We run automatic stores for heavy material at our customers' works, and we build our own equipment for them. I need a driverless, battery-powered carrier with a lifting deck that drives under a loaded cassette, lifts it off its supports and takes it forwards, sideways, diagonally or round on the spot. A cassette weighs up to 15 t loaded and measures 6,200 x 3,400 mm. The load's centre can be 250 mm off to the side or 500 mm off lengthwise. Underneath are four flat seats, 2,220 x 3,820 mm apart, each with a 72 mm hole. They sit 1,330 mm above the floor, with a 3,300 mm lane between the supports. Lift it at least 80 mm clear within 30 s, and dock within 10 mm.

The halls are fixed. Doors are 3.3 m high, and carrier plus cassette may be 7.5 m long at most. Floors are up to 10 mm out of plane, with 2 % ramps. Laser reflectors already hang on the columns, 2.7 to 3.2 m up. Our 48 V chargers stay, but their contacts can be set to suit. I want 25 m/min laden and 3 km on a charge. People walk in these halls, so ISO 3691-4 applies. The carrier may weigh 7 t, because the customer's crane has to set it in. If the battery dies, we must still be able to lower the load and move the thing. Two people must be able to change a drive motor on site without a crane.

We'll make six a year in our own steel fabrication and machining shop. There's no money for dies or moulds at that number, and our largest milling machine takes 2.6 m, so a whole frame won't go on it. Aim for €250,000 each in parts and labour.

The designer's answer:

## Loads to carry

I allow 6 t for the carrier, so 21 t rolls. I size for a load centre 300 mm aside or 600 mm lengthwise, a little beyond the brief.

- **Corner of the lift:** 15,000/4 + 15,000 x 600/3,820/2 = 4,930 kg, plus about 230 kg of lift frame.
- **Tyre, centred load:** 21,000/8 = 2,625 kg.
- **Tyre, load aside:** if the front pair took the whole roll moment, 2,625 + 15,000 x 300/1,400/2 = 4,230 kg.
- **Driving:** 2 % ramp and 2 % rolling resistance need 21,000 x 9.81 x 0.04 = 8.2 kN.

## Moving any way under 21 t

| Choice | Taken | Rejected |
|---|---|---|
| Wheels | four steered modules with twin wheels | four single wheels: 5,250 kg each with a centred load, over the tyre's 5,200; mecanum wheels: the load stands on narrow rollers |
| Uneven floor | rear modules on a sprung rocker | rigid frame: a floor 10 mm out takes load off one diagonal pair of modules and puts it on the other; free rocker: support shrinks to a triangle, 350 mm to each side at mid-length, and the offset load already uses 214 |
| Steering range | ±110° with a cable loop | endless turning: needs slip rings for three motors; sideways needs 90° and spinning 62° |
| Lift | four hydraulic cylinders | screw jacks: 147 kN x 10 mm/s at 35 % efficiency is 4.2 kW, and their shafts cross the battery bay |
| Frame | plate girders | 40 mm deck plate: 3.0 t by itself, out of 7 |

## Fitting under 1,330 mm

The tyre is 405 mm in diameter. The turning plate starts at 470, the deck's top is at 960, and the lowered lift frame lies from 1,030 to 1,210. The pads then stand at 1,230 and their locating cones end at 1,270, which leaves 60 mm under the cassette. A 500 mm tyre, rocked by its 4°, would reach 530, but the steering stops over it hang down to 475. Raising everything above by those 55 mm would leave only 5 under the cassette.

A laser on the chassis would see nothing from under a cassette. It goes on a mast 1,340 mm ahead of the front face, 137 mm clear of the cassette's end at the mast's flange. Its head is at 2,911 to 2,965 mm, within the reflectors' band.

## Straight down from pad to post

Each pad stands over a rod, and each rod over a corner post of 180 x 180 x 10, so the lift frame sees little bending. The posts load the side girders outside the axle lines: 50 kN x 580 mm on a section modulus of 393,000 mm³ gives 74 MPa in S355.

The lift frame is 2,950 wide, so its middle opening is 2,590 x 1,260. The middle deck panel (2,350 x 1,206) and the battery are craned out through it.

Four rods held rigidly in one frame would be bent as the chassis flexes. So the front left rod locates the frame, its two neighbours guide it in one direction each, and the fourth floats by 4 mm. Two rods take any side force: 16,000 kg x 0.66 m/s² / 2 x 267 mm on a 60 mm rod is 66 MPa with a centred load, and 86 MPa with one 600 mm off lengthwise.

## What each axis needs and gets

| Axis | Needs | Has |
|---|---|---|
| Wheel, eight | 8.2 kN/8 x 0.2025 m = 209 N m | 4 N m x 40 x 2.5 x 0.9 = 360 N m; the reducer then gives about 150 of its 330 N m |
| Steering, four | two worst tyres, friction 0.5 at 50 mm: 2,080 N m | 2,000 rated, 3,600 peak, so the worst standing turn runs 4 % over the rating for a few seconds; at the reducer about 350 of 800 N m |
| Lift | 50 kN at the worst 80 mm cylinder: 100 bar | relief at 140 bar; 12 L/min gives 10 mm/s |
| Rocker | ±10 mm of floor | ±1.2°, or ±15 mm at the modules; two 2.6 kN/mm springs |

At 150°/s a wheel runs 32 m/min. Each has its own motor, so the twins roll opposite ways while steering and need no differential.

The stub axle is 42CrMo4. With 4,230 kg at mid-tyre, its 80 mm shank sees 41.5 kN x 186 mm / 50,300 mm³ = 153 MPa, and its 60 mm bearing seat 158 MPa. These are nominal stresses: the notch effect of the fillets, and fatigue with it, must be worked out before release.

Eight 2.5 N m motor brakes give 9.9 kN, or 0.47 m/s²; 2 % rolling resistance brings that to about 0.66. On the brakes alone, down 2 %, it stops in 0.59 m with 0.15 s of response. The scanners' fields reach 0.7 m.

## Making six a year without dies

The cost aim decides this: four equal modules, plate that mostly needs only a laser, a drilling jig and a weld, and bought gearmotors, slewing rings, tyres and cylinders.

| Pieces | Material | Process and what it asks |
|---|---|---|
| Girders, beams, bulkheads, floor, towing lugs | S355 | laser-cut, welded; cross plates have tongues with 1.5 mm of play above and below |
| Posts, lift beams | S355 | sawn hollow section |
| Seat bars, module seats | S355 | bars welded, then milled as a pair; seats milled loose |
| Axle blocks, rocker hangers | S355 | milled from sawn bar |
| Stub axles, rocker and axle pins | 42CrMo4 | turned |
| Hubs | C45 | turned, seal track ground |
| Wheel centres | cast iron | sand-cast from a wooden pattern: 48 a year, about 27 kg each against a 126 kg blank of steel bar |
| Gears, drive pinions | 16MnCr5 | hobbed, case-hardened, bore ground |
| Covers, deck panels | S235 | laser-cut; covers folded |
| Outrigger, mast | S235 | sawn, laser-cut, welded |
| Cabinet, operator box | DC01 | laser-cut, folded |

The frame won't go on the milling machine, but the front beam (2,220 mm) and the rocker (2,330 mm) do. They are welded and milled separately. Each module's seat then hangs on eight M16 screws and two dowels, with shims for height.

## Covers on a frame that flexes

Under load the girders hog and the posts' feet swing toward the middle. I estimate 3.3 mm with a centred load and 8 mm at worst. A side cover screwed tight at four corners would buckle or tear its screws, so one screw clamps it and three slide in slots.

## Power, leads and hoses

A 48 V, 300 Ah lithium battery sits in the central bay, between power pack and cabinet. At 2 % rolling resistance, 3 km takes 3.4 kWh at the wheels, or about 5 of its 14.4 kWh at 70 % efficiency.

Each travel motor's lead makes one free bend of 150 mm radius from the rocking axle to a clamp in the turning plate. It then loops over the slewing ring. Hoses and harness pass round the battery, and mast leads run inside mast and outrigger.

A rescue socket feeds 48 V and 24 V from outside. Without any power, a hand pump or the valves' screws lower the load. The brakes latch open for towing. On a ramp the carrier then pulls downhill with 21,000 x 9.81 x 0.02 = 4.1 kN, so it must be chocked first and towed on a rigid bar by a truck that can brake it. A towing ring would only take a pull, so each rear post has a welded lug, 25 mm thick with a 32 mm hole. The two forks of a V-shaped bar are pinned to them, 2,220 mm apart. If the truck brakes at 0.5 m/s² down the ramp, the bar takes 21,000 x (0.5 + 9.81 x 0.02) = 14.6 kN. Even all on one lug, 315 mm below the girder, that is 14.6 kN x 315 mm / 343,000 mm³ = 13 MPa in the post. We weld the bar too and deliver it with the carrier; it is 2 m long, so its eye lies 950 mm beyond the cassette.

## Building and repairing it

1. Weld the frame and paint it.
2. Bolt up the rocker, then the four finished modules from below.
3. Drop the cylinders into the posts; crane in power pack and battery, and set the cabinet in from the side.
4. Hang covers, lay the deck, level the scanners.
5. Set the lift frame on the rods, centre each cap, then drill its dowels.
6. Bolt on the dressed mast and level the laser.

A 7.5 kg travel motor comes off with four M8 screws and the clamping screw on its shaft. It backs off 42 mm and drops out with the wheel and gear case left shut, and that corner on a jack. A jack can sink or slip, so a stand must carry the corner before anyone reaches under it. The steering gearmotor draws out sideways.

## Check against the brief

| Target | Verdict |
|---|---|
| 15 t, 250/500 mm off centre | met: 4,230 kg on the worst tyre at rest, rated 5,200; braking on a bad floor (estimate 4,850, if the front pair takes only 73 % of the roll moment) to be tested |
| 80 mm clear in 30 s | met: 100 mm clear; full 200 mm stroke in 20 s |
| Seats and holes | met at nominal sizes: cones taper from 70 to 36 mm and catch 18 mm of error; seated, each has 1 mm of play all round, so the spacing of the cassettes' holes is to be checked |
| 3,300 mm lane | met: 2,980 over the stop buttons |
| 7.5 m with cassette | met: 6.72 m, over the joystick |
| 3.3 m doors, reflectors | doors met by the carrier: 2,965 mm high; on the raised deck a load may stand at most 1,870 mm above its seats, so its height is to be asked; reflectors met for height, open behind a tall load |
| 25 m/min, 2 % ramps | met: 32 m/min, 209 of 360 N m |
| Floor 10 mm out | met: ±15 mm |
| Any direction | met: ±110° on all four modules |
| 48 V chargers | open: each needs a 24 V pilot contact and a charging curve for lithium cells; the buyer must say whether his can have both, then to be tested |
| Dock within 10 mm, 3 km a charge | to be tested |
| ISO 3691-4 | not met until edges guard the gap under the lift frame; the rest to be tested; the scan plane at 183 mm is under the 200 mm test piece |
| 7 t | to be weighed: 6.0 t estimated, perhaps 6.4; lifting points for the crane aren't in the model yet and must be drawn |
| Dead battery | met: outside supply, hand lowering; towing once the rigid bar, pinned to both rear posts, is drawn and welded |
| Motor change by two people | to be tested |
| €250,000 | not costed: quotes and shop hours must be added up before release; equal modules, bought drives and untooled plate serve it |

**Trade-offs and open points:**
- The gap under the lift frame closes to 70 mm, and to 26 mm under the rod caps. Only the scanners guard it, so the lift moves only while both are clear. Between the supports their fields must be cut short, which leaves the gap within arm's reach. Pressure-sensitive edges under the frame and round the rod caps must therefore stop the lowering; how they fit into the closed gap has to be worked out before release. The model still lacks these edges, the towing bar and the lifting points for the crane.
- With the deck raised, a load more than about 1.5 m above the seats hides the reflectors behind it. This stays open: we need the tallest load from the buyer, then have to work out whether enough reflectors remain in view.
- Changing a travel reducer means taking off the wheel and the gear case's lid.

design.py (build123d, millimetres) builds the pieces and their assembly, and ends with product, the parts list, where each made piece names the folder of its shop programs. Its other words: bodies: what moves as one, the first standing still; joins: how the copies of a body hold; joints: a tree, each at 0 in the pose drawn; stops: copies that meet at the end of a range; loops: pins that close a linkage; couples: gears, screws, belts and cables; rolls: how it runs on the floor; cables: drawn only; order: each copy with the way it comes from, and how far; show: about six seconds of the product at work; along: threaded on before the wire is fixed; bends: pressed aside as the other moves; carries: the load of its use; yearly: how many are made in a year; spec: the ratings, loads, sizes and flows of such a product; drives: what moves each axis; tools: tool points with their payload. Part 1 of 7:

FILE: design.py
"""Omnidirectional 15 t AGV: four steered twin-wheel modules under a lifting deck. X across, the mast toward -Y, Z up."""
import math
from collections import defaultdict
from functools import cache

from build123d import *


# Metric screws
PITCH = {3: 0.5, 4: 0.7, 5: 0.8, 6: 1, 8: 1.25, 10: 1.5, 12: 1.75, 16: 2}
TAP_DRILL = {3: 2.5, 4: 3.3, 5: 4.2, 6: 5, 8: 6.8, 10: 8.5, 12: 10.2, 16: 14}
CLEAR = {3: 3.4, 4: 4.5, 5: 5.5, 6: 6.6, 8: 9, 10: 11, 12: 13.5, 16: 17.5}
COUNTERBORE = {4: (8, 5), 10: (18, 11), 16: (26, 17)}
CAP_HEAD = {3: (5.5, 2.5), 4: (7, 3), 5: (8.5, 4), 6: (10, 5), 8: (13, 6), 10: (16, 8), 12: (18, 10), 16: (24, 14)}  # ISO 4762: head, key
BUTTON_HEAD = {5: (9.5, 2.75, 3), 6: (10.5, 3.3, 4), 8: (14, 4.4, 5)}  # ISO 7380: head, height, key
HEX_HEAD = {6: (10, 4), 10: (16, 6.4), 12: (18, 7.5)}  # ISO 4017: across flats, height
NUTS = {6: (10, 5.2), 10: (16, 8.4)}  # ISO 4032: across flats, height
SHOULDER_SCREW = (8, 10, 6, 11, 13, 5.5)  # ISO 7379: shoulder and its length, thread and its length, head and its height
SLIDING_SCREW, DRIVER_SLOT = (10, 4, 8, 11, 16, 3.8), (2, 1.9)  # DIN 923 M8 x 4, in the same order; its slot's width and depth
OIL_PORT, OIL_PLUG_L = (16, 1.5), 10  # DIN 906
FLANGE_BOLT = (15, 9.2, 22.3, 30)  # DIN 6921 M10: across flats, height, flange, length
CLINCH = {5: (8.7, 2, 6.4), 6: (11, 4, 8.7)}  # self-clinching nuts: body, height, shank
SINK_D = 13.44  # ISO 10642 M6
STEM_D, STEM_PITCH = 20, 1.5  # one-hole lamps and sockets, M20 x 1.5
CONTROL_HOLE, CONTROL_D = 22.5, 22  # IEC 60947-5-1 panel controls
SLIP, PRESS = 0.04, 0.08  # off a spigot, onto a pressed shank
WELD_GAP, FINGER_GAP = 0.4, 25
EDGE_BREAK = 0.3  # off the open edges of pieces too large to tumble; on laser-cut and sawn ones by hand, before painting

# Chassis
WIDTH, LENGTH, TOP, SKIRT = 2400, 4000, 960, 50
SIDE, END = WIDTH / 2, LENGTH / 2
DECK_T, DECK_BORDER, SEAM = 5, 25, 3
FRAME_TOP = TOP - DECK_T
POST, POST_WALL, POST_R, POST_CAP_T = 180, 10, 20, 25
POST_X, POST_Y = SIDE - POST / 2, END - POST / 2
INNER_X, INNER_Y = SIDE - POST, END - POST
POST_PORT_Z, PORT_D = 230, 25  # way for a scanner's lead
POST_FOOT_T, POST_DRAIN = 15, 20  # a jack stands under each post
GIRDER_H, FLANGE_T, WEB_T = 190, 12, 8
GIRDER_LOW = FRAME_TOP - GIRDER_H
WEB_LOW, WEB_TOP = GIRDER_LOW + FLANGE_T, FRAME_TOP - FLANGE_T
WEB_H, WEB_Z, RECESS = WEB_TOP - WEB_LOW, (WEB_TOP + WEB_LOW) / 2, (POST - WEB_T) / 2
RIB_Y, RIB_T, RIB_COPE, RIB_HOLE, RIB_HOLE_OUT = 1165, 10, 12, 28, 50
TONGUE_PLAY, LEDGE_LEAD = 1.5, (12, 3)  # the cross plates slide in between the flanges of a welded girder
DECK_SCREW_IN = 50  # inboard of a girder's web
SIDE_DECK_SCREWS, END_DECK_SCREWS = (80, 530, 700, 1330, 1740), (300, 900)
EYE_X, MIDDLE_EYES_Y, END_EYES_Y, EYE_PAD = 800, (-400, 400), (850, 1780), (50, 50, 12)  # plugged M10 threads for the eye bolts that lift the deck panels
LAMP_X, LAMP_Z, SPOT_X, SPOT_Z, SOUNDER_X, SOCKET_Y = 595, 880, 360, 845, -275, 1740
SOCKET_L = 100
LASHING_RING, LASHING_AT = (70, 80, 12), (65, 275)  # from the post's corner, height
TOWING_Z, TOWING_LUG, TOWING_HOLE = 450, (85, 100, 35), (50, 32)  # on the back of each rear post: reach, height and corners; the pin's hole, from the post
BAY_Y, BULKHEAD_T, BULKHEAD_TAB = 600, 8, (30, 10)  # a tab at each end locates its flange
BULKHEAD_FLANGE_W, SEAM_SCREWS = 100, [(x, v) for x in (-650, 0, 650) for v in (-28, 28)]  # under the deck's seams
FLOOR_Z, FLOOR_T, SILL_T = 130, 10, 10
BEARER, BEARER_WALL, BEARER_X = 60, 4, 420
RUN_Z, MODULE_RUN_X, SIDE_RUN_X, RUN_HOLE = 860, 600, 940, 110  # cable ways along the frame
HARNESS_WINDOW, HARNESS_WINDOW_X = (460, 110, 30), 770  # the harness enters the bay between battery and cabinet
CABLE_SHELF, CABLE_SHELF_T, CABLE_SHELF_AT = (1520, 160, 25), 3, (-230, 812)  # it crosses over outside the bay
BAY_RUN_Y, BAY_RUN_Z = 565, 915  # leads and hoses in the bay pass the battery along the bulkheads
BULKHEAD_WINDOW, BULKHEAD_WINDOWS = (480, 440, 60), [(x, 480) for x in (-620, 0, 620)]

# Covers
COVER_T, COVER_RETURN, COVER_TOP = 3, 20, GIRDER_LOW - SEAM
COVER_SCREW_Z, COVER_SCREW_IN, RAISED_SCREW_Z, MIDDLE_SCREW_X = (108, 712), 25, 190, 20
ANGLE, ANGLE_T, ANGLE_LOW = 50, 8, 58
ANGLE_L = sum(COVER_SCREW_Z) - 2 * ANGLE_LOW
ANGLE_Z = sum(COVER_SCREW_Z) / 2
HATCH_ANGLE_L, HATCH_Z, HATCH_SCREW = 600, 447, 265
UPRIGHT_W, UPRIGHT_T, PACKER = 200, 20, (176, 240)
COVER_PIN, COVER_PIN_HEAD, COVER_PIN_SPIGOT, COVER_PIN_HOLE = (16, 22), (19, 3), 10, 20  # a cover hangs on two pins while its screws are out
COVER_PIN_Z, MIDDLE_PIN, COVER_LIFT = 560, (50, 470), (COVER_PIN_HOLE - COVER_PIN[0]) / 2
SLIDING_SLOT, SLIDING_SLOT_IN, SLIDING_SEAM = (21, 12), 2, 8  # as the laden frame flexes, a side cover slides on three of its screws and toward the bulkhead
HAND_SLOT, HAND_SLOT_Z, END_SLOT_X, SIDE_SLOTS_Y = (120, 48, 14), 638, 505, (860, 1570)
SIDE_WINDOW, SIDE_WINDOW_AT = (220, 135, 10), (790, 685)
GRIP_DEPTH, GRIP_WALL, BOND_W, PANE_T = 28, 2, 8, 3  # behind the slots and the windows
GUARD_NOTCH = (50, 168)
VENT, VENT_PITCH, HATCH_SLOT_Y = (160, 10), 24, 470

# Scanner guards, from the post's corner along its diagonal
GUARD_T, GUARD_H, GUARD_FOOT_H, GUARD_SCREWS, GUARD_REACH = 4, 66, 100, 72, 108
UPPER_GUARD_R, UPPER_GUARD_Z, UPPER_GUARD_SCREW = 74, 262, 128
LOWER_GUARD_R, LOWER_GUARD_Z, LOWER_GUARD_SCREW = 128, 111, POST + COVER_SCREW_IN
GUARD_TOE = 16
SCANNER_AT, SCANNER_Z, SCANNER_SCREWS = 92, 66, (70, 70)  # the scan plane lies at 183, under the 200 of ISO 3691-4's lying test piece
SCANNER_ARM, SCANNER_ARM_Z, SCANNER_ARM_SCREWS, SCANNER_EARTH = (100, 70, 64), 128, 36, (-20, 22)  # reach, outer face and height of an arm on the post
SCANNER_SHELF, SCANNER_PLATE, SCANNER_GAP, SCANNER_STUD_L = (164, 152), (164, 110), 3, 45
SCANNER_STUDS = [(22, -45), (22, 45), (162, 0)]  # their nuts level the scanner and set it 4 up or down
SCANNER_BODY, SCANNER_HOOD = (106, 104, 86), (100, 72)
SCANNER_PORT = (60, 175)  # from the post's corner, height

# Lift
STROKE, BORE, ROD_D, ROD_SHOULDER_Z = 200, 80, 60, 1165
LIFT_W, LIFT_Z, LIFT_BEAM, LIFT_WALL = 2950, 1230, 180, 10
LIFT_TOP = LIFT_Z + LIFT_BEAM
LIFT_CROSS_W, LIFT_CROSS_WALL, LIFT_CROSS_Y = 100, 8, (-680, 680)  # middle deck panel, battery and power pack are craned out between them
BEAM_CAP_T, ROD_PLATE, ROD_PLATE_T = 6, 136, 15
ROD_SPIGOT, ROD_CAP_BOSS, ROD_CAP_D, ROD_CAP_T, ROD_CAP_PCD = (40, 15), 82, 135, 20, 108
ROD_CAP_H = LIFT_Z - ROD_PLATE_T - ROD_SHOULDER_Z
ROD_FLOAT, ROD_PLAY, ROD_LIP_T, SLIDE_T, CENTRING_RING = 4, 1, 8, 2.5, (82, 10.5)  # each rod is free to tilt in its cap
GUIDE_FLATS, GUIDE_H, GUIDE_PLAY, GUIDE_CORNER = 72, 10, 0.1, 6  # one rod locates the frame, its two neighbours guide it, and the fourth floats
ROD_DOWEL, ROD_DOWEL_IN = (8, 30), 12  # two to a cap take the side force
THRUST, THRUST_BALL, THRUST_INNER, THRUST_OUTER = (25, 62, 22.5), (68, 14), (54.5, 16.5), (34.5, 16.7)  # axial spherical plain bearing GE25-AW, ISO 12240-3
BARREL_D, BARREL_L, PILOT_D, GUIDE_L, PISTON_L, VALVE_BLOCK = 95, 530, 100, 240, 60, 70
CYLINDER_FLANGE, CYLINDER_FLANGE_T, CYLINDER_BOLTS = 146, 30, 110
CYLINDER_Z = ROD_SHOULDER_Z - STROKE - FINGER_GAP - CYLINDER_FLANGE_T
VALVE_Z, VALVE_WINDOW = CYLINDER_Z - BARREL_L - VALVE_BLOCK / 2, (70, 80, 12)  # each cylinder's valves stand out of its post, behind the side cover
LIFT_VALVE, LIFT_VALVE_SCREWS, LIFT_VALVE_PORTS, LIFT_VALVE_STUD, LIFT_VALVE_COIL = (60, 70, 145), (40, 50), (123, 77), (17, 12), (36, 55)
HOSE_X, HOSE_Y, HOSE_Z, HOSE_BEND = 1150, 760, (528, 550), 100
PAD, PAD_T, PAD_SCREWS, LOCATOR = (240, 140), 20, 180, (70, 36, 40)
PRESENCE_X, PRESENCE, PRESENCE_SCREWS = 850, (80, 50, 18), 62
STOP_BOX, STOP_AT, STOP_DROP, STOP_SCREWS, STOP_BRACKET_T = (80, 92, 62), (1405, 1935), 66, 56, 4

# Outrigger and mast
MAST_Y, MAST_D, MAST_WALL, MAST_LOW, MAST_TOP = -3340, 130, 4, 665, 2690
MAST_R = MAST_D / 2
ARM_W, ARM_H, ARM_WALL, ARM_R, ARM_Z = 100, 200, 6, 12, 778
ARM_FLANGE_T, ARM_FLANGE_W, ARM_FLANGE_FOOT, ARM_FLANGE_LOW, ARM_PAD_T = 15, 400, 200, 515, 20
ARM_ROOT = -END - ARM_FLANGE_T
ARM_SPAN = ARM_ROOT - MAST_Y
ARM_L = ARM_SPAN - math.sqrt(MAST_R**2 - (ARM_W / 2 - ARM_WALL) ** 2)
ARM_BOLT_X, ARM_BOLT_Z, ARM_LOW_BOLT = 175, (795, 860, 925), (75, 600)
ARM_BOLTS = [(s * ARM_BOLT_X, z) for s in (-1, 1) for z in ARM_BOLT_Z]
ARM_LOW_BOLTS = [(s * ARM_LOW_BOLT[0], ARM_LOW_BOLT[1]) for s in (-1, 1)]
ARM_WAY_Z, ARM_WAY_D = 825, 70
ARM_FOOT_HOLE, ARM_SCREW = (60, 535), (695, 53)  # across and height; along the arm and over its middle
GUSSET_T, GUSSET_TOE = 10, 8
TOP_GUSSET, UNDER_GUSSET, SIDE_GUSSET, SIDE_GUSSET_Z = (640, 180), (600, 155), (400, 105), 822
MAST_FLANGE_D, MAST_FLANGE_T, MAST_WAY_D = 205, 10, 50
LEVEL_D, LEVEL_T, LEVEL_Z, LEVEL_PCD = 195, 6, 2745, 170
MAST_FRONT_PORTS, MAST_SIDE_PORTS = (815, 1880, 2425), (1215, 1290)  # all but the lowest
MAST_REAR_PORTS = (704, 740, 776, 812, 848)  # into the outrigger
DUCT_W, DUCT_T, DUCT_FACE, DUCT_LOW, DUCT_TOP = 90, 3, 92, 945, 1540
SHELF_T, SHELF_W = 6, 90
STACK_AT, STACK_Z, STACK_D, STACK_PCD = 112, 1944, 70, 54
STACK_FLANGE_T, STACK_FOOT_H, STACK_BASE_H, STACK_TIER, STACK_RING = 12, 80, 62, 46, 18
READER_AT, READER_Z, READER, READER_TILT, READER_SCREWS = 175, 1312, (112, 96, 50), 15, 40
READER_SOCKET, READER_PLUG, READER_PANELS = (12, 10, 8), (16, 18, 34), ((70, 26, -12), (18, 26, 38))  # M12 x 1, IEC 61076-2-101; plug: diameter, reach, drop; sunk in its back: width, height, place
LASER, LASER_SCREWS, LASER_NECK, LASER_HEAD, LASER_SEAMS = (116, 120, 122), (80, 60), 38, (80, 54), (45, 85)
RADIO, RADIO_Z, RADIO_STANDOFF, SADDLE = (160, 240, 82), 2520, 85, (60, 80)
RADIO_PANEL, RADIO_SEAM, RADIO_RIBS = (70, 76, 1), 48, (7, 24, 12)  # sunk in its face; from its back; count, pitch and width of the slots
ANTENNA, ANTENNA_FOOT, ANTENNA_X = (30, 250), (16, 14, 62), 54  # foot: the connector's diameter and length, and the sleeve's top
BAND, BAND_Z, BAND_SCREW = (12, 0.8), (2483, 2548), (9, 24, 7)  # worm housing and its hexagon

# Operator box
BOX_W, BOX_H, BOX_D, BOX_Z, BOX_T, BOX_END_T, BOX_LIP = 300, 400, 120, 1365, 2, 3, 36
BOX_MOUNTS, BOX_LID_SCREWS, BOX_GLAND_X, BOX_GLAND_D, BOX_KEY_AT = (50, 260), (260, 356), 95, 25, (-65, 50)
PANEL, PANEL_CUTOUT, PANEL_SCREWS, PANEL_Z, SCREEN = (172, 140), (148, 116), (160, 100), 94, (128, 100)
KEY_RING, SPARE_KEY = (35, 2), (22, 4, 26)  # head, its thickness, blade
CONTROL_PITCH, CONTROL_ROWS = 40, (122, 41, -40, -120)
CONTROLS = {  # column, row
    "White button": [(-3, 0), (-2, 2)], "Red button": [(3, 0)], "Amber button": [(-1, 2)], "Green button": [(2, 2)], "Blue button": [(3, 2)],
    "Blanking plug": [(-3, 1), (3, 1), (0, 2)], "Selector": [(-3, 2), (1, 2)], "Stop button": [(-2, 3)], "Lift selector": [(0, 3)], "Joystick": [(2, 3)]}

# Wheel modules
TRACK, WHEELBASE, STEER_RANGE, ROCK_RANGE = 1400, 2660, 110, 4
TYRE_D, TYRE_W, TYRE_SEAT, TYRE_BAND, TYRE_PRESS = 405, 200, 305, 10, 0.1  # press-on tyre 405/200-305: its band is sold 0.4 under the seat and drawn stretched
AXLE_Z = TYRE_D / 2
BLOCK = (320, 140, 160)
PIN_D, PIN_FIT, PIN_PROUD, PIN_SLOT_DEPTH, END_PLAY = 60, 0.08, 16, 10, 0.25
SHIM_D, SHIM_T = 75, 3  # a pack of DIN 988 rings, made up to suit the welded gap
BUSH_D, BUSH_L, BUSH_FLANGE, BUSH_FLANGE_T = 70, 50, 90, 3
KEEPER, KEEPER_SCREWS = (110, 40, 8), 70
KEEPER_Z = PIN_D / 2 - PIN_SLOT_DEPTH + KEEPER[1] / 2 + 0.5
NIPPLE, NIPPLE_TAP = (7, 5.5), 8  # DIN 71412 A M6: across flats, thread
PLATE_T, PLATE_Z, PLATE_D, PLATE_WAY, REGISTER = 25, 470, 470, 110, 3
CHEEK_IN, CHEEK_W, CHEEK_R = BLOCK[1] / 2 + BUSH_FLANGE_T + SHIM_T + END_PLAY, 280, 70
CHEEK_WAY, CHEEK_WAY_Z = (130, 150, 20), 160  # the leads' window, over the pin
LEAD_CLAMP, LEAD_CLAMP_PCD, LEAD_CIRCLE, MOTOR_LEAD, ENCODER_LEAD = (150, 8, 20), 130, 70, 18, 7  # flange, its thickness, and the boss in the plate's bore
YOKE_RIB_X, YOKE_RIB_T = 130, 20
YOKE_RIB_LOW = (BLOCK[2] / 2 + YOKE_RIB_X * math.sin(math.radians(ROCK_RANGE))) / math.cos(math.radians(ROCK_RANGE))
RING_MODULE, RING_TEETH, STEER_TEETH, BACKLASH = 5, 108, 18, 0.2
STEER_CENTRES = RING_MODULE * (RING_TEETH + STEER_TEETH) / 2
RING_BORE, RING_RACE, RING_COLLAR, RING_BALL = 330, 430, 520, 20
RING_Z = PLATE_Z + PLATE_T - REGISTER
RING_INNER_H, RING_TEETH_Z, RING_H = 66, (13, 63), 76
RING_INNER_BOLTS, RING_OUTER_BOLTS = (375, 12), (480, 16, 11.25)
SEAT, SEAT_Z, SEAT_WAY = (660, 640), RING_Z + RING_H - REGISTER, 410  # the inner ring's screws are reached through it
SEAT_TOP = SEAT_Z + PLATE_T
SEAT_BAR, SEAT_BOLT_X, SEAT_BOLT_Y, SEAT_SHIM_T = (60, 500), 300, (125, 215), 2  # a seat's two bars are faced as a pair after welding; shims set its height
SEAT_BAR_STOCK, SEAT_DOWEL_L = 5, 40
BAR_Z = SEAT_TOP + SEAT_SHIM_T
BAR_TOP = BAR_Z + PLATE_T
MOTOR_EAR, MOTOR_SLOT, ENCODER_EAR = (180, 405), 66, (80, 355)  # the steering gearmotor draws out sideways with its pinion
STEER_POST_D, STEER_POST_L, STEER_POST_AT = 50, 90, 283
LIMIT_D, LIMIT_L, LIMIT_R, LIMIT_ANGLE, LIMIT_OUT = 12, 55, 290, 119.5, 5.5  # the steering pinion comes under a switch between 111 and 114 degrees, 2.5 away; the posts stand at 120
STEER_REDUCER, STEER_FLANGE, STEER_SPIGOT, STEER_PCD, STEER_SHAFT, STEER_KEY = (160, 175), (170, 15), 100, 200, (40, 8, 70), (12, 3.3)
STEER_PINION_HUB, STEER_PINION_W, STEER_PINION_BORE_L, STEER_WASHER = (64, 25), 54, 63, (50, 5)
ENCODER, ENCODER_SPIGOT, ENCODER_SPIGOT_L, ENCODER_PCD = (58, 70), 36, 10, 48  # clamping flange 58
ENCODER_SHAFT, ENCODER_KEY, ENCODER_COLLAR = (12, 12, 37), (4, 1.8), 16  # shaft 12 x 25 with a key
ENCODER_POCKET = (60, PLATE_T - ENCODER_SPIGOT_L)
FEEDBACK_HUB, FEEDBACK_W, FEEDBACK_WASHER = (40, 10), 16, (20, 3)
MOTOR, MOTOR_L, MOTOR_CORNER, BRAKE, MOTOR_ENCODER = 110, 110, 30, (104, 42), (58, 43)
MOTOR_FLANGE_T, MOTOR_PCD, MOTOR_SPIGOT, MOTOR_SHAFT = 10, 130, (95, 3), (19, 40)  # servo flange 110, with its shaft in the reducer's clamping hub
MOTOR_PLUG, MOTOR_PLUG_AT, RELEASE_LEVER = (26, 46), (93, -70), (8, 45, 16)  # angled plug, clear of a key in the flange's screws; the brake's hand release and its knob
MOTOR_DRAW = MOTOR_SHAFT[1] + 2  # a travel motor backs off this far, its encoder passing the other gear case, and drops out
TRAVEL_MODULE, GEAR_TEETH, PINION_TEETH = 4, 70, 28
TRAVEL_CENTRES = TRAVEL_MODULE * (GEAR_TEETH + PINION_TEETH) / 2
TRAVEL_REDUCER, TRAVEL_FLANGE, TRAVEL_SPIGOT, TRAVEL_PCD, TRAVEL_SHAFT, TRAVEL_KEY = (120, 125), (130, 15), 80, 100, (32, 8, 54), (10, 3.3)
PINION_HUB, PINION_W, PINION_BORE_L, TRAVEL_WASHER = (56, 23), 36, 47, (44, 4)
SERVICE_LOOP, LOOP_STEP = 100, 24  # radius of the cables' turn over the slewing ring, and their spacing
# Along the axle, from the end of its block
CASE_H, CASE_BACK, CASE_WALL, CASE_R, LID_T = 68.6, 19, 15, (164, 80), 15  # after welding, the back is faced from 20 plate and the wall ground from flat bar 50 x 15
CORD, CORD_GROOVE, BLOCK_SEAL, REDUCER_SEAL = 2.5, (3.3, 1.9), (124, 140, 10), 114  # O-rings round every hole in the back; their grooves' inner sizes
CASE_LEDGE, CASE_BOLTS, CASE_DOWEL, DOWEL_D = 4, (104, 112), (0, 62), 10
LID_DOWEL, LID_DOWEL_DEPTH, FILLER_ANGLE, LEVEL_ANGLE, DRAIN_AT = (6, 24), 16, 105, -30, (0, -135)  # gears and hub bearings run in fluid gear grease NLGI 00, up to the level plug
STUB_SHANK, STUB_COLLAR, STUB_SHOULDER, STUB_END, STUB_THREAD = (80, 80), 90, 72, 224, (55, 2)
SHANK_FILLET, COLLAR_FILLET = 3, 2  # the bores round them have lead-ins of the same size
STUB_FLANGE, STUB_RECESS = (104, 6), (105, 6.2)  # the gear case traps the stub by its flange
INNER_BEARING_Z, OUTER_BEARING_Z = 105, 185
LOCKNUT = (75, 11)  # KM11
GEAR_Z, GEAR_W, GEAR_BORE, GEAR_RECESS, GEAR_BOLTS = 33, 32, 125, (180, 11), (148, 6)
HUB_D, HUB_SPIGOT_L, HUB_WAIST, HUB_FACE, HUB_PILOT, HUB_END = 170, 10, 100, 195, 120, 217
SEAL_D, SEAL_W = 200, 12  # DIN 3760
WHEEL_Z, WHEEL_RIM, WHEEL_DISC_T, WHEEL_BOLTS = 86, 279, 25, (145, 8)
WHEEL_BOSS, WHEEL_DRAFT, WHEEL_FILLET, WHEEL_SHOULDER, WHEEL_RELIEF = (180, 2), 2, 8, (315, 6), (303, 16)  # the relief lets the band come home on the shoulder
WHEEL_W = TYRE_W + WHEEL_SHOULDER[1]
HUB_CAP_IN, HUB_CAP_H, HUB_CAP_WALL = 7, 16, 4
# Hub bearings, ISO 355 size 30212
BEARING_BORE = 60  # bore
BEARING_OD = 110  # outside diameter
BEARING_T = 23.75  # width in all, back to back
BEARING_B = 22  # width of the inner ring
BEARING_CW = 19  # width of the outer ring
BEARING_RI = 2  # inner ring: corner radius at the back, smallest
BEARING_RO = 1.5  # outer ring: corner radius at the back, smallest
BEARING_ROLLER = 11.8  # roller diameter, middle
BEARING_N = 19  # rollers
BEARING_ANGLE = 14.931  # outer raceway from the axis
BEARING_LEAN = 13.126  # roller axis from the shaft's axis
BEARING_APEX = -170.172  # height where the cones meet
BEARING_S = 187.151  # from there to the roller's middle

# Cross beams and rear rocker
CROSS_T, CROSS_IN, CROSS_TOE = 20, 160, TRACK / 2 + SEAT[0] / 2
CROSS_OUT = CROSS_IN + CROSS_T
REAR_BEAM_Y, REAR_BEAM_W, REAR_WEB_T, REAR_WEB_IN = 325, 140, 10, 50  # a box on each side of the rocker, from the axle line; its webs, from its middle
PIVOT_Z, ROCKER_RANGE, ROCKER_TOP, ROCKER_KEEL, ROCKER_KNEES, ROCKER_END, ROCKER_TUBE = 675, 1.2, 890, 560, (150, 300, 800), 1150, (100, 10)
PAD_LOW = GIRDER_LOW - PLATE_T
ROCKER_END_TOP = PAD_LOW - ROCKER_END * math.tan(math.radians(ROCKER_RANGE))
ROCKER_BEARING, ROCKER_BALL, ROCKER_RINGS = (60, 90), 80, (44, 36)  # spherical plain bearing GE60-UK, ISO 12240-1: bore and outside, ball, widths
HANGER, HANGER_Y, HANGER_BOLT_X, HANGER_PAD = (240, 2 * (PAD_LOW - PIVOT_Z), 60), 270, (65, 100), (260, 160, 45)  # the pad's middle lies 45 beyond the hanger's
TRUNNION_FLANGE, TRUNNION_BOLTS, TRUNNION_SHOULDER, TRUNNION_SPIGOT = (170, 20), (135, 6), 72, (60, 18)
SPRING, SPRING_X, SPRING_STUD, SPRING_PLATE, ROCKER_STOP = (110, 125), 1105, 20, (120, 2 * CROSS_OUT, 30), (150, 400)  # 2.6 kN a mm; 72 kN m at the stop
DIAPHRAGM_X, DIAPHRAGM_H, DIAPHRAGM_T = 346, 220, 12

# Cabinet and central bay
DOOR_X, DOOR_W, DOOR_D, CABINET_H, CABINET_Z, CABINET_D, CABINET_T, CABINET_LIP = 1172, 1180, 20, 600, 450, 280, 2, 14
CABINET_FRONT = DOOR_X - DOOR_D
CABINET_BACK = CABINET_FRONT - CABINET_D
RAIL, RAIL_SCREWS, RAIL_Y = (260, 40, 20), 160, 555
BACKPLATE = (1150, 530, 5)
BACKPLATE_X = CABINET_BACK + CABINET_T + RAIL[2] + BACKPLATE[2]
HINGE_D, HINGE_L, HINGE_X, HINGE_Y, HINGE_SCREWS, DOOR_RANGE = 16, 60, DOOR_X - 8, 400, 36, 93
HINGE_Z = (FLOOR_Z + CABINET_Z - CABINET_H / 2) / 2
STAY_LUG, STAY_HOLE, STAY_SCREWS, STAY_Y, STAY_DOOR_Z, STAY_ROOF_X = (40, 32, 3), 20, 22, 540, 300, 1090
STAY_TUBE, STAY_ROD, STAY_EYE, STAY_RANGE = (18, 360), 8, (16, 9.6), (-2, 198)  # two gas springs pull 100 N each, and balance the door all the way down
END_LIP, GASKET_W, GASKET_IN = 12, 8, 4
FAN, FAN_DEPTHS, FAN_HOLE, FAN_SCREWS, FAN_OFFSET, FAN_WINDOW = 204, (90, 28), 170, 184, 150, (220, 220, 10)  # air comes in low at the front and leaves high at the rear
LOCK_Y, LOCK_Z, ISOLATOR_AT = 435, 722, (-400, 502)
POCKET, POCKET_AT, POCKET_SCREWS = (310, 150, 16), (-278, 618), (285, 125)
ENTRY, ENTRY_X, ENTRY_ROWS, ENTRY_HOLES, ENTRY_SCREWS = (110, 1100, 8), 960, (938, 985), (25, 17), (50, 1076)
ENTRY_SLOT = 9  # the roof's screw holes are slots along the bought plate, whose length scatters
INVERTER, INVERTER_FIRST, INVERTER_PITCH, INVERTER_Z, CONTROL_Z, EAR = (80, 150, 62), -280, 96, 590, 310, 20
DEVICES = {  # place along the backplate, height, size
    "Battery isolator": (*ISOLATOR_AT, (140, 130, 62)), "Ethernet switch": (-505, 560, (60, 120, 110)),
    "Main contactor": (-500, CONTROL_Z, (80, 110, 105)), "Fuse block": (-370, CONTROL_Z, (170, 120, 70)), "Converter": (-230, CONTROL_Z, (100, 140, 60)),
    "Control fuse block": (-110, CONTROL_Z, (130, 100, 70)), "Brake relay": (-18, CONTROL_Z, (45, 100, 110)), "Safety controller": (95, CONTROL_Z, (170, 110, 110)),
    "Vehicle controller": (245, CONTROL_Z, (120, 110, 110)), "Navigation computer": (345, CONTROL_Z, (70, 150, 130))}
BATTERY_WAYS, RESCUE_WAYS = (-48, -16), (16, 48)  # the isolator's two pairs of inlets
ISOLATOR_BOSS, ISOLATOR_SHAFT, ISOLATOR_BLADE, ISOLATOR_STEM = (60, 40), 12, (4, 14), 30
BOARD, BOARD_Y, STANDOFF_L, BOARD_PLUG_Y = (150, 90, 1.6), 460, 12, 36
BOARD_HOLES = [(x, y) for x in (-70, 0, 70) for y in (-40, 40)]
BOARD_PLUGS = {"supply": (-45, -1), "inputs": (35, -1), "stack light": (-47, 1), "front lamps": (-18, 1), "rear lamps": (18, 1), "valve": (47, 1)}  # place, edge
BATTERY, BATTERY_X, BATTERY_BOLTS, BATTERY_FOOT_T = (620, 1000, 400), 150, (670, 800), 10
TRAY, TRAY_AT, TRAY_T = (420, 860, 40), (-800, -110), 2
BUFFER, PACK_FEET, PACK_BASE = (40, 30), (280, 680), (330, 740, 8)
TANK, MANIFOLD_L, PUMP_MOTOR = (260, 320, 260), 90, (190, 300)
DIVIDER, DIVIDER_AT, DIVIDER_BOLTS, DIVIDER_ROWS = (260, 90, 100), (-700, 460), (290, 60), 44
CHARGER, CHARGER_X, CHARGER_Z, CHARGER_SCREWS, CHARGER_CUTOUT = (260, 130, 36), -1165, 260, (230, 100), (190, 84)
CHARGER_BACK, CHARGER_RIB, CONTACT, CONTACT_STUDS, CONTACT_STUD_L, PILOT_CONTACT = 12, (10, 12), (200, 36, 6), (120, 56), 66, (115, 16, 6)
CHARGER_BRACKET, CHARGER_BOLTS = (280, 70, 4), (220, 45)
CHARGE_SWITCH, CHARGE_SWITCH_AT = (120, 160, 100), (-330, -300)
RESCUE, RESCUE_AT, RESCUE_MOUTH, RESCUE_PINS = (130, 80, 60), (-1110, 420), (68, 40, 45), (8.5, 26, 4)  # behind the pump hatch; power pins, their spacing, 24 V pins

LOW = (Align.CENTER, Align.CENTER, Align.MIN)
HIGH = (Align.CENTER, Align.CENTER, Align.MAX)
X, Y, Z = Vector(1, 0, 0), Vector(0, 1, 0), Vector(0, 0, 1)
UNDERSIDE = Plane((0, 0, 0), (1, 0, 0), (0, 0, -1))


def grid(dx, dy, x=0, y=0):
    """The corners of a rectangle, or the two ends of a line."""
    return sorted({(x + i * dx / 2, y + j * dy / 2) for i in (-1, 1) for j in (-1, 1)})


def circle_of(d, count, start=0, x=0, y=0):
    turns = [math.radians(start + 360 * k / count) for k in range(count)]
    return [(x + d / 2 * math.cos(a), y + d / 2 * math.sin(a)) for a in turns]


def both(values):
    return [s * v for v in values for s in (-1, 1)]


def symmetric(half):
    """An outline from its right half."""
    return [*half, *((-x, y) for x, y in reversed(half))]


def shape(points, plane=Plane.XY):
    return plane * Face(Wire.make_polygon(points))


def holes(points, d, depth=None, on=Plane.XY):
    """Holes into a face of the piece in hand; without a depth, right through."""
    with Locations(on), Locations(*points):
        Hole(d / 2, depth)


def tapped(points, size, depth, on=Plane.XY):
    """Blind threads, drilled three pitches deeper."""
    holes(points, size, depth, on)
    holes(points, TAP_DRILL[size], depth + 3 * PITCH[size], on)


def counterbored(points, size, on):
    holes(points, CLEAR[size], None, on)
    holes(points, *COUNTERBORE[size], on)


def windows(points, width, height, radius):
    """Openings with round corners through a plate that lies in XY."""
    with BuildSketch() as cut:
        with Locations(*points):
            RectangleRounded(width, height, radius)
    extrude(cut.sketch, amount=50, both=True, mode=Mode.SUBTRACT)


def break_edges(sheet, t, size):
    """Both corners of every cut through a sheet of thickness t, but for its small holes. Size 0 leaves it as it comes off the laser."""
    across = lambda edge: edge.geom_type == GeomType.LINE and abs(edge.length - t) < 1e-4
    small_hole = lambda edge: edge.is_closed and 2 * edge.radius < PORT_D
    if size:
        cuts = [face for face in sheet.faces() if any(map(across, face.edges()))]
        chamfer([edge for face in cuts for edge in face.edges() if not across(edge) and not small_hole(edge)], size)


def chamfered(section):
    """(radius, z) corners of a turned section that is given as (diameter, z) or (diameter, z, chamfer)."""
    points, corners = [Vector(s[0] / 2, s[1]) for s in section], []
    for k, s in enumerate(section):
        ways = [(points[j % len(points)] - points[k]).normalized() * s[2] for j in (k - 1, k + 1)] if len(s) > 2 else [Vector()]
        corners += [((points[k] + w).X, (points[k] + w).Y) for w in ways]
    return corners


def turned(section):
    return shape(chamfered(section), Plane.XZ)


def folded(line, t, plane=Plane.XY, radii=None):
    """The section of a bent sheet from its middle line; inside radii are one thickness unless given."""
    line, sides = [Vector(p) for p in line], []
    ways = [(b - a).normalized() for a, b in zip(line, line[1:])]
    for out in (t / 2, -t / 2):
        start = here = line[0] + Z.cross(ways[0]) * out
        edges = []
        for k, (a, b) in enumerate(zip(ways, ways[1:])):
            hand, r = math.copysign(1, a.cross(b).Z), (radii[k] if radii else t) + t / 2
            back = r * math.tan(math.radians(a.get_angle(b)) / 2)
            first, last = line[k + 1] - a * back + Z.cross(a) * out, line[k + 1] + b * back + Z.cross(b) * out
            edges += [Edge.make_line(here, first)] if (first - here).length > 1e-6 else []
            edges.append(Edge.make_tangent_arc(first, a, last))
            here = last
        end = line[-1] + Z.cross(ways[-1]) * out
        sides.append((start, [*edges, Edge.make_line(here, end)], end))
    (a0, left, a1), (b0, right, b1) = sides
    return plane * Face(Wire([*left, Edge.make_line(a1, b1), *right, Edge.make_line(b0, a0)]))


def hull(big, small, apart):
    """Two circles on the X axis and their tangents."""
    lean = math.acos((big - small) / apart)
    c, s = math.cos(lean), math.sin(lean)
    a, b, e, f = (big * c, big * s), (apart + small * c, small * s), (apart + small * c, -small * s), (big * c, -big * s)
    return Face(Wire([Edge.make_three_point_arc(a, (-big, 0), f), Edge.make_line(f, e), Edge.make_three_point_arc(e, (apart + small, 0), b), Edge.make_line(b, a)]))


def toothed(module, teeth, z=0):
    """Involute teeth of 20 degrees, the first on +X."""
    pitch, pressure = module * teeth / 2, math.radians(20)
    base, tip, root = pitch * math.cos(pressure), pitch + module, pitch - 1.25 * module
    involute = lambda r: math.tan(math.acos(min(base / r, 1))) - math.acos(min(base / r, 1))
    half = lambda r: (math.pi * module / 2 - BACKLASH) / (2 * pitch) + involute(pitch) - involute(r)
    polar = lambda r, a: Vector(r * math.cos(a), r * math.sin(a), z)
    corner = 0.2 * module  # of the hob, which rolls out the root
    land = (math.pi * module / 2 + BACKLASH) / 2 - 1.25 * module * math.tan(pressure) - corner * math.tan(math.radians(35))
    depth = pitch - root - corner
    cuts = [(u, Vector(u, pitch - depth) + Vector(u, -depth).normalized() * corner) for u in (depth / math.tan(pressure) * k / 5 for k in range(6))]
    *roots, (foot, _) = [(p.length, math.pi / teeth - (land - u) / pitch - math.atan2(p.X, p.Y)) for u, p in cuts]
    radii, step, edges = [foot + (tip - foot) * (k / 4) ** 1.5 for k in range(5)], 2 * math.pi / teeth, []
    for a in (k * step for k in range(teeth)):
        for s in (-1, 1):
            edges.append(Edge.make_spline([polar(r, a + s * half(r)) for r in radii]))
            edges.append(Edge.make_spline([*(polar(r, a + s * b) for r, b in roots), polar(foot, a + s * half(foot))]))
        edges.append(Edge.make_three_point_arc(polar(tip, a - half(tip)), polar(tip, a), polar(tip, a + half(tip))))
        edges.append(Edge.make_three_point_arc(polar(root, a + roots[0][1]), polar(root, a + step / 2), polar(root, a + step - roots[0][1])))
    return Face(Wire(edges))


def box_section(width, height, wall, radius):
    with BuildSketch() as section:
        RectangleRounded(width, height, radius)
        RectangleRounded(width - 2 * wall, height - 2 * wall, radius - wall, mode=Mode.SUBTRACT)
    return section.sketch


# ---------------------------------------------------------------- Chassis weldment

POST_OUTSIDES = [Plane((POST / 2, POST / 2, 0), -Y, X), Plane((POST / 2, POST / 2, 0), -X, Y)]  # from the outer corner along each outer face
POST_INSIDES = [Plane((-POST / 2, 0, 0), Y, -X), Plane((0, -POST / 2, 0), X, -Y)]


def upright_points(face, points):
    """Places (along, height) on an upright face, whichever way its own Y points."""
    return [(u, v * face.y_dir.Z) for u, v in points]


def make_corner_post(scanner=False):
    bay_side = POST_INSIDES[scanner]
    with BuildPart() as post:
        extrude(Plane.XY.offset(SKIRT) * box_section(POST, POST, POST_WALL, POST_R), amount=FRAME_TOP - SKIRT)
        chamfer(post.faces().filter_by(Axis.Z).edges(), EDGE_BREAK)
        with BuildSketch(bay_side), Locations(*upright_points(bay_side, [(0, VALVE_Z)])):
            RectangleRounded(*VALVE_WINDOW)
        extrude(amount=-POST_WALL, mode=Mode.SUBTRACT)
        if scanner:
            for face in POST_OUTSIDES:
                for apart, z in ((GUARD_SCREWS, UPPER_GUARD_Z), (SCANNER_ARM_SCREWS, SCANNER_ARM_Z)):
                    holes(upright_points(face, grid(0, apart, UPPER_GUARD_SCREW, z)), 8, POST_WALL, face)
            for face, port in ((POST_OUTSIDES[1], SCANNER_PORT), (POST_INSIDES[0], (0, POST_PORT_Z))):
                holes(upright_points(face, [port]), PORT_D, POST_WALL, face)
    return post.part


def make_scanner_post():
    return make_corner_post(scanner=True)


def post_bore():
    size = POST - 2 * POST_WALL - WELD_GAP
    with BuildSketch() as outline:
        RectangleRounded(size, size, POST_R - POST_WALL)
    return outline.sketch


def make_post_cap():
    with BuildPart() as cap:
        extrude(post_bore(), amount=POST_CAP_T)
        holes([(0, 0)], PILOT_D + 0.5)
        holes(grid(CYLINDER_BOLTS, CYLINDER_BOLTS), 16)
    return cap.part


def make_post_foot():
    with BuildPart() as foot:
        extrude(post_bore(), amount=POST_FOOT_T)
        holes([(0, 0)], POST_DRAIN)
    return foot.part


def make_towing_lug():
    """It stands on x = 0; the fork of a towing bar is pinned to it, and pushes as well as pulls."""
    reach, height, corner = TOWING_LUG
    with BuildPart() as lug:
        with BuildSketch() as outline:
            Rectangle(reach, height, align=(Align.MIN, Align.CENTER))
            fillet(outline.vertices().group_by(Axis.X)[-1], corner)
        extrude(amount=PLATE_T / 2, both=True)
        holes([(TOWING_HOLE[0], 0)], TOWING_HOLE[1])
    return lug.part


def girder_flange(length, edge, screws=()):
    with BuildPart() as flange:
        Box(length, POST, FLANGE_T, align=LOW)
        if screws:
            holes([(u, DECK_SCREW_IN) for u in both(screws)], 6)
        break_edges(flange, FLANGE_T, edge)
    return flange.part


def make_side_top_flange(edge=EDGE_BREAK):
    return girder_flange(2 * INNER_Y, edge, SIDE_DECK_SCREWS)


def make_side_bottom_flange(edge=EDGE_BREAK):
    return girder_flange(2 * INNER_Y, edge)


def make_end_top_flange(edge=EDGE_BREAK):
    return girder_flange(2 * INNER_X, edge, END_DECK_SCREWS)


def make_end_bottom_flange(edge=EDGE_BREAK):
    return girder_flange(2 * INNER_X, edge)


def make_side_web():
    with BuildPart() as web:
        with Locations((0, WEB_Z)):
            Box(2 * INNER_Y, WEB_H, WEB_T, align=LOW)
        holes([(0, LAMP_Z), (-SOCKET_Y, LAMP_Z), (SOCKET_Y, LAMP_Z)], STEM_D)
    return web.part


def make_end_web():
    with BuildPart() as web:
        with Locations((0, WEB_Z)):
            Box(2 * INNER_X, WEB_H, WEB_T, align=LOW)
        holes([(LAMP_X, LAMP_Z), (SPOT_X, SPOT_Z), (SOUNDER_X, WEB_Z)], STEM_D)
        holes([(0, ARM_WAY_Z)], ARM_WAY_D)
    return web.part


def make_girder_rib():
    with BuildPart() as rib:
        with BuildSketch() as outline:
            Rectangle(RECESS, WEB_H, align=(Align.MIN, Align.CENTER))
            chamfer(outline.vertices().group_by(Axis.X)[0], RIB_COPE)
        extrude(amount=RIB_T)
        holes([(RIB_HOLE_OUT, 0)], RIB_HOLE)
    return rib.part


def make_outrigger_pad():
    with BuildPart() as pad:
        with Locations((0, WEB_Z)):
            Box(ARM_FLANGE_W, WEB_H, ARM_PAD_T, align=LOW)
        holes(ARM_BOLTS, 12)
        holes([(0, ARM_WAY_Z)], ARM_WAY_D)
    return pad.part


MIDDLE_PIN_HOLES = grid(2 * MIDDLE_PIN[0], 0, 0, MIDDLE_PIN[1] + COVER_LIFT)


def make_end_upright(edge=EDGE_BREAK):
    with BuildPart() as upright:
        with Locations((0, (ANGLE_LOW + GIRDER_LOW) / 2)):
            Box(UPRIGHT_W, GIRDER_LOW - ANGLE_LOW, UPRIGHT_T, align=LOW)
        holes(ARM_LOW_BOLTS, 12)
        holes(grid(2 * MIDDLE_SCREW_X, 0, 0, COVER_SCREW_Z[0]), 8)
        holes(MIDDLE_PIN_HOLES, COVER_PIN_HOLE)
        break_edges(upright, UPRIGHT_T, edge)
    return upright.part


def make_outrigger_packer():
    """It fills the covers' thickness behind the outrigger's foot."""
    with BuildPart() as packer:
        with Locations((0, (ARM_FLANGE_LOW + GIRDER_LOW) / 2)):
            Box(*PACKER, COVER_T, align=LOW)
        holes(ARM_LOW_BOLTS, CLEAR[16])
    return packer.part


TONGUE_ROOT, TONGUE_TIP, TONGUE_LOW, TONGUE_TOP = INNER_X, POST_X - WEB_T / 2, WEB_LOW + TONGUE_PLAY, WEB_TOP - TONGUE_PLAY
GIRDER_TONGUE = [(TONGUE_ROOT, TONGUE_LOW), (TONGUE_TIP - RIB_COPE, TONGUE_LOW), (TONGUE_TIP, TONGUE_LOW + RIB_COPE),  # coped round the girder's fillet welds
                 (TONGUE_TIP, TONGUE_TOP - RIB_COPE), (TONGUE_TIP - RIB_COPE, TONGUE_TOP), (TONGUE_ROOT, TONGUE_TOP)]
RUN_HOLES = [(x, RUN_Z) for x in both((MODULE_RUN_X, SIDE_RUN_X))]


def girder_ledge(reach):
    """The girder rides up its lead-in and stands on it, which sets its height."""
    return [(reach, GIRDER_LOW - LEDGE_LEAD[1]), (reach - LEDGE_LEAD[0], GIRDER_LOW), (TONGUE_ROOT, GIRDER_LOW)]


def make_front_cross_web():
    with BuildPart() as web:
        extrude(shape(symmetric([(CROSS_TOE, BAR_TOP), *girder_ledge(POST_X), *GIRDER_TONGUE, (TONGUE_ROOT, FRAME_TOP)])), amount=CROSS_T, dir=Z)
        holes([*RUN_HOLES, (0, RUN_Z)], RUN_HOLE)
    return web.part


def make_rear_cross_web():
    with BuildPart() as web:
        extrude(shape(symmetric([(TONGUE_ROOT, WEB_LOW), *GIRDER_TONGUE, (TONGUE_ROOT, WEB_TOP)])), amount=REAR_WEB_T, dir=Z)
        holes(RUN_HOLES, RUN_HOLE)
    return web.part


def make_rear_cross_flange():
    with BuildPart() as flange:
        Box(2 * TONGUE_ROOT, REAR_BEAM_W, FLANGE_T, align=LOW)
    return flange.part


HANGER_BOLTS = [(x, 0) for x in both(HANGER_BOLT_X)]


def make_hanger_pad():
    """The origin is over the hanger's middle."""
    with BuildPart() as pad:
        with Locations((0, HANGER_PAD[2])):
            Box(*HANGER_PAD[:2], PLATE_T, align=LOW)
        holes(HANGER_BOLTS, 16)
    return pad.part

def make_bulkhead(edge=EDGE_BREAK):
    tab_in, tab_top = TONGUE_ROOT - BULKHEAD_TAB[0], WEB_TOP + BULKHEAD_TAB[1]
    tab = [(TONGUE_ROOT, tab_top), (tab_in, tab_top), (tab_in, WEB_TOP)]
    with BuildPart() as bulkhead:
        extrude(shape(symmetric([(SIDE, SKIRT), *girder_ledge(SIDE), *GIRDER_TONGUE, *tab])), amount=BULKHEAD_T, dir=Z)
        holes([(-SIDE_RUN_X, RUN_Z)], RUN_HOLE)
        windows([(HARNESS_WINDOW_X, RUN_Z)], *HARNESS_WINDOW)
        windows(BULKHEAD_WINDOWS, *BULKHEAD_WINDOW)
        windows(grid(0, 2 * FAN_OFFSET, CABINET_BACK + CABINET_D / 2, CABINET_Z), *FAN_WINDOW)
        break_edges(bulkhead, BULKHEAD_T, edge)
    return bulkhead.part


def make_bulkhead_flange():
    with BuildPart() as flange:
        Box(2 * TONGUE_ROOT, BULKHEAD_FLANGE_W, FLANGE_T, align=LOW)
        with Locations(*grid(2 * TONGUE_ROOT, 0)):
            Box(2 * (BULKHEAD_TAB[0] + TONGUE_PLAY), BULKHEAD_T + TONGUE_PLAY, FLANGE_T, align=LOW, mode=Mode.SUBTRACT)
        holes(SEAM_SCREWS, 6)
    return flange.part


def make_cable_shelf():
    """A channel with its top on z = 0."""
    (length, width, lip), t = CABLE_SHELF, CABLE_SHELF_T
    y = (width - t) / 2
    with BuildPart() as shelf:
        extrude(folded([(-y, -lip), (-y, -t / 2), (y, -t / 2), (y, -lip)], t, Plane.YZ), amount=length / 2, both=True)
    return shelf.part


def make_diaphragm():
    with BuildPart() as diaphragm:
        Box(2 * CROSS_IN, DIAPHRAGM_H, DIAPHRAGM_T, align=LOW)
        holes([(0, 0)], RUN_HOLE)
    return diaphragm.part


HINGE_BOLTS = [p for y in both([HINGE_Y + HINGE_L / 2]) for p in grid(0, HINGE_SCREWS, HINGE_X, y)]
CABINET_BOLTS = grid(RAIL_SCREWS, 2 * RAIL_Y, CABINET_BACK + CABINET_D / 2)
BRACKET_BOLTS = grid(0, CHARGER_BOLTS[0], CHARGER_X + CHARGER_BOLTS[1])


def make_bay_floor(edge=EDGE_BREAK):
    with BuildPart() as floor:
        Box(WIDTH, 2 * BAY_Y, FLOOR_T, align=LOW)
        holes(grid(*BATTERY_BOLTS, BATTERY_X), 10)
        holes(grid(*PACK_FEET, *TRAY_AT) + grid(*DIVIDER_BOLTS, *DIVIDER_AT) + BRACKET_BOLTS, 8)
        holes(ear_screws(CHARGE_SWITCH, *CHARGE_SWITCH_AT) + ear_screws(RESCUE, *RESCUE_AT), 5)
        holes(HINGE_BOLTS, CLEAR[6])
        holes(CABINET_BOLTS, CLEAR[8])
        break_edges(floor, FLOOR_T, edge)
        if edge:  # the holes open under the vehicle
            chamfer(floor.edges().filter_by(GeomType.CIRCLE).group_by(Axis.Z)[0], edge)
    return floor.part


def make_sill(edge=EDGE_BREAK):
    with BuildPart() as sill:
        Box(2 * BAY_Y, FLOOR_Z - FLOOR_T - SKIRT, SILL_T, align=LOW)
        break_edges(sill, SILL_T, edge)
    return sill.part


def make_floor_bearer():
    with BuildPart() as bearer:
        extrude(box_section(BEARER, BEARER, BEARER_WALL, 2 * BEARER_WALL), amount=BAY_Y, both=True)
    return bearer.part


def make_mounting_rail():
    with BuildPart() as rail:
        Box(*RAIL, align=LOW)
        holes(grid(RAIL_SCREWS, 0), 8)
    return rail.part


def cover_angle(length, middle, screws):
    """The leg along X lies behind the cover, the leg along Y on the frame."""
    with BuildPart() as angle:
        extrude(shape([(0, 0), (ANGLE, 0), (ANGLE, ANGLE_T), (ANGLE_T, ANGLE_T), (ANGLE_T, ANGLE), (0, ANGLE)]), amount=length / 2, both=True)
        chamfer(angle.faces().filter_by(Axis.Z).edges(), EDGE_BREAK)
        holes([(COVER_SCREW_IN, z) for z in both(screws)], 8, ANGLE_T, Plane.XZ)
        holes([(COVER_SCREW_IN, z) for z in both([COVER_PIN_Z + COVER_LIFT - middle])], COVER_PIN_HOLE, ANGLE_T, Plane.XZ)
    return angle.part


def make_cover_angle():
    return cover_angle(ANGLE_L, ANGLE_Z, [ANGLE_Z - COVER_SCREW_Z[0]])


def make_guard_angle():
    guard = [LOWER_GUARD_Z + s * GUARD_SCREWS / 2 for s in (-1, 1)]
    return cover_angle(ANGLE_L, ANGLE_Z, [ANGLE_Z - z for z in (COVER_SCREW_Z[0], RAISED_SCREW_Z, *guard)])


def make_hatch_angle():
    return cover_angle(HATCH_ANGLE_L, HATCH_Z, [HATCH_SCREW])


LIMIT_SWITCHES = [(s * LIMIT_R * math.sin(math.radians(LIMIT_ANGLE)), LIMIT_R * math.cos(math.radians(LIMIT_ANGLE))) for s in (-1, 1)]
STEER_POSTS = grid(2 * STEER_POST_AT, 0, 0, -STEER_POST_AT)
BAR_BOLTS = [(0, y) for y in both(SEAT_BOLT_Y)]
SEAT_BOLTS, SEAT_DOWELS = [(x, y) for x in both([SEAT_BOLT_X]) for _, y in BAR_BOLTS], grid(2 * SEAT_BOLT_X, 0)


def make_module_seat():
    with BuildPart() as seat:
        with BuildSketch():
            RectangleRounded(*SEAT, 30)
        extrude(amount=PLATE_T)
        holes([(0, 0)], SEAT_WAY)
        holes([(0, 0)], RING_COLLAR, REGISTER, UNDERSIDE)
        holes(circle_of(*RING_OUTER_BOLTS) + STEER_POSTS, CLEAR[16])
        holes(LIMIT_SWITCHES, LIMIT_D)  # M12 x 1
        holes(SEAT_BOLTS, 16)
        holes(SEAT_DOWELS, DOWEL_D)
    return seat.part


def make_seat_bar():
    with BuildPart() as bar:
        Box(*SEAT_BAR, PLATE_T, align=LOW)
        holes(BAR_BOLTS, CLEAR[16])
        bored(DOWEL_D + 0.03, PLATE_T, UNDERSIDE)
    return bar.part


def make_seat_shim():
    with BuildPart() as shim:
        Box(*SEAT_BAR, SEAT_SHIM_T, align=LOW)
        holes(BAR_BOLTS, CLEAR[16])
        holes([(0, 0)], CLEAR[10])
    return shim.part


def make_rocker_web():
    flat, knee, slope = ROCKER_KNEES
    half = [(flat, ROCKER_KEEL), (knee, BAR_TOP), (ROCKER_END, BAR_TOP), (ROCKER_END, ROCKER_END_TOP), (slope, ROCKER_END_TOP), (flat, ROCKER_TOP)]
    with BuildPart() as web:
        extrude(shape(symmetric(half)), amount=CROSS_T, dir=Z)
        holes([(0, PIVOT_Z)], TRUNNION_SPIGOT[0] + 0.3)
        holes(circle_of(*TRUNNION_BOLTS, 0, 0, PIVOT_Z), 16)
    return web.part


def make_rocker_tube():
    """It braces the webs behind the pins."""
    d, wall = ROCKER_TUBE
    with BuildPart() as tube:
        Cylinder(d / 2, 2 * CROSS_IN)
        holes([(0, 0)], d - 2 * wall)
    return tube.part


def make_spring_plate():
    with BuildPart() as plate:
        Box(*SPRING_PLATE)
        holes([(0, 0)], 12)
    return plate.part


def bored(d, depth, on, at=(0, 0), lead=1):
    """A seat with a lead-in."""
    with Locations(on), Locations(at):
        CounterSinkHole(d / 2, d / 2 + lead, depth, 90)


def grease_way(on, depth):
    """From a nipple's thread to the room between two bushes."""
    holes([(0, 0)], 6, NIPPLE_TAP, on)
    holes([(0, 0)], TAP_DRILL[6], depth, on)


HANGER_SEAT, HANGER_SEAT_L, HANGER_WAY = ROCKER_BEARING[1] - 0.04, (HANGER[2] + ROCKER_RINGS[1]) / 2, ROCKER_BEARING[1] - 8  # M7


def make_rocker_hanger():
    """The origin is the bearing's middle; its shoulder is on the outer side, +Z, and takes the drives' thrust."""
    with BuildPart() as hanger:
        Box(*HANGER)
        holes([(0, 0)], HANGER_WAY)
        bored(HANGER_SEAT, HANGER_SEAT_L, UNDERSIDE.offset(HANGER[2] / 2))
        holes(HANGER_BOLTS, CLEAR[16], None, Plane.XZ)
    return hanger.part


JOURNAL_Z = HANGER_Y - CROSS_OUT - ROCKER_RINGS[0] / 2 - SHIM_T
JOURNAL_D, JOURNAL_END = ROCKER_BEARING[0] + 0.02, HANGER_Y - CROSS_OUT + ROCKER_RINGS[0] / 2 + 2  # m6
ROCKER_PIN_SECTION = [(0, -TRUNNION_SPIGOT[1]), (TRUNNION_SPIGOT[0], -TRUNNION_SPIGOT[1], 1), (TRUNNION_SPIGOT[0], 0), (TRUNNION_FLANGE[0], 0, 1), (*TRUNNION_FLANGE, 1),
                      (TRUNNION_SHOULDER, TRUNNION_FLANGE[1], 8), (TRUNNION_SHOULDER, JOURNAL_Z, 0.5), (JOURNAL_D, JOURNAL_Z), (JOURNAL_D, JOURNAL_END, 1.5), (0, JOURNAL_END)]


def make_rocker_pin():
    """A flanged trunnion on the outer face of a rocker web."""
    with BuildPart() as pin:
        revolve(turned(ROCKER_PIN_SECTION), Axis.Z)
        holes(circle_of(*TRUNNION_BOLTS), CLEAR[16])
    return pin.part


def make_rocker_stop():
    with BuildPart() as stop:
        Box(*ROCKER_STOP, PLATE_T, align=LOW)
    return stop.part


# ---------------------------------------------------------------- Covers: the outer face lies on z = 0

def skirt_cover(left, right, screws, slots, pins, edge, notch=None, window=False, front=False, sliding=()):
    middle = [(SKIRT + COVER_T / 2, -COVER_RETURN), (SKIRT + COVER_T / 2, -COVER_T / 2), (COVER_TOP, -COVER_T / 2)]
    with BuildPart() as cover:
        extrude(folded(middle, COVER_T, Plane.YZ.offset(left)), amount=right - left, dir=X)
        holes(screws, CLEAR[8])
        if sliding:  # each slot reaches toward the cover's middle
            with BuildSketch():
                with Locations(*((u + math.copysign(SLIDING_SLOT_IN, (left + right) / 2 - u), z) for u, z in sliding)):
                    SlotOverall(*SLIDING_SLOT)
            extrude(amount=-COVER_T, mode=Mode.SUBTRACT)
        holes(pins, COVER_PIN_SPIGOT + 0.1)
        windows([(u, HAND_SLOT_Z) for u in slots], *HAND_SLOT)
        if notch is not None:  # for the foot of the lower scanner guard
            with Locations((notch, 0)):
                Box(2 * GUARD_NOTCH[0], 2 * GUARD_NOTCH[1], 4 * COVER_RETURN, mode=Mode.SUBTRACT)
        if window:
            windows([SIDE_WINDOW_AT], *SIDE_WINDOW)
        if front:  # it comes off past the outrigger's flange, which stays on
            clear = [(ARM_FLANGE_FOOT / 2 + SEAM, ARM_FLANGE_LOW - SEAM), (ARM_FLANGE_W / 2 + SEAM + COVER_LIFT, GIRDER_LOW)]
            extrude(shape(symmetric(clear)), amount=2 * COVER_T, both=True, mode=Mode.SUBTRACT)
        break_edges(cover, COVER_T, edge)
    return cover.part


SIDE_COVER_Y = BAY_Y + BULKHEAD_T
BULKHEAD_SCREW_Y, POST_SCREW_Y = SIDE_COVER_Y + COVER_SCREW_IN, INNER_Y - COVER_SCREW_IN
RAISED_SCREWS = (RAISED_SCREW_Z, COVER_SCREW_Z[1])
END_PINS, SIDE_PINS = [MIDDLE_PIN, (INNER_X - COVER_SCREW_IN, COVER_PIN_Z)], [(y, COVER_PIN_Z) for y in (BULKHEAD_SCREW_Y, POST_SCREW_Y)]
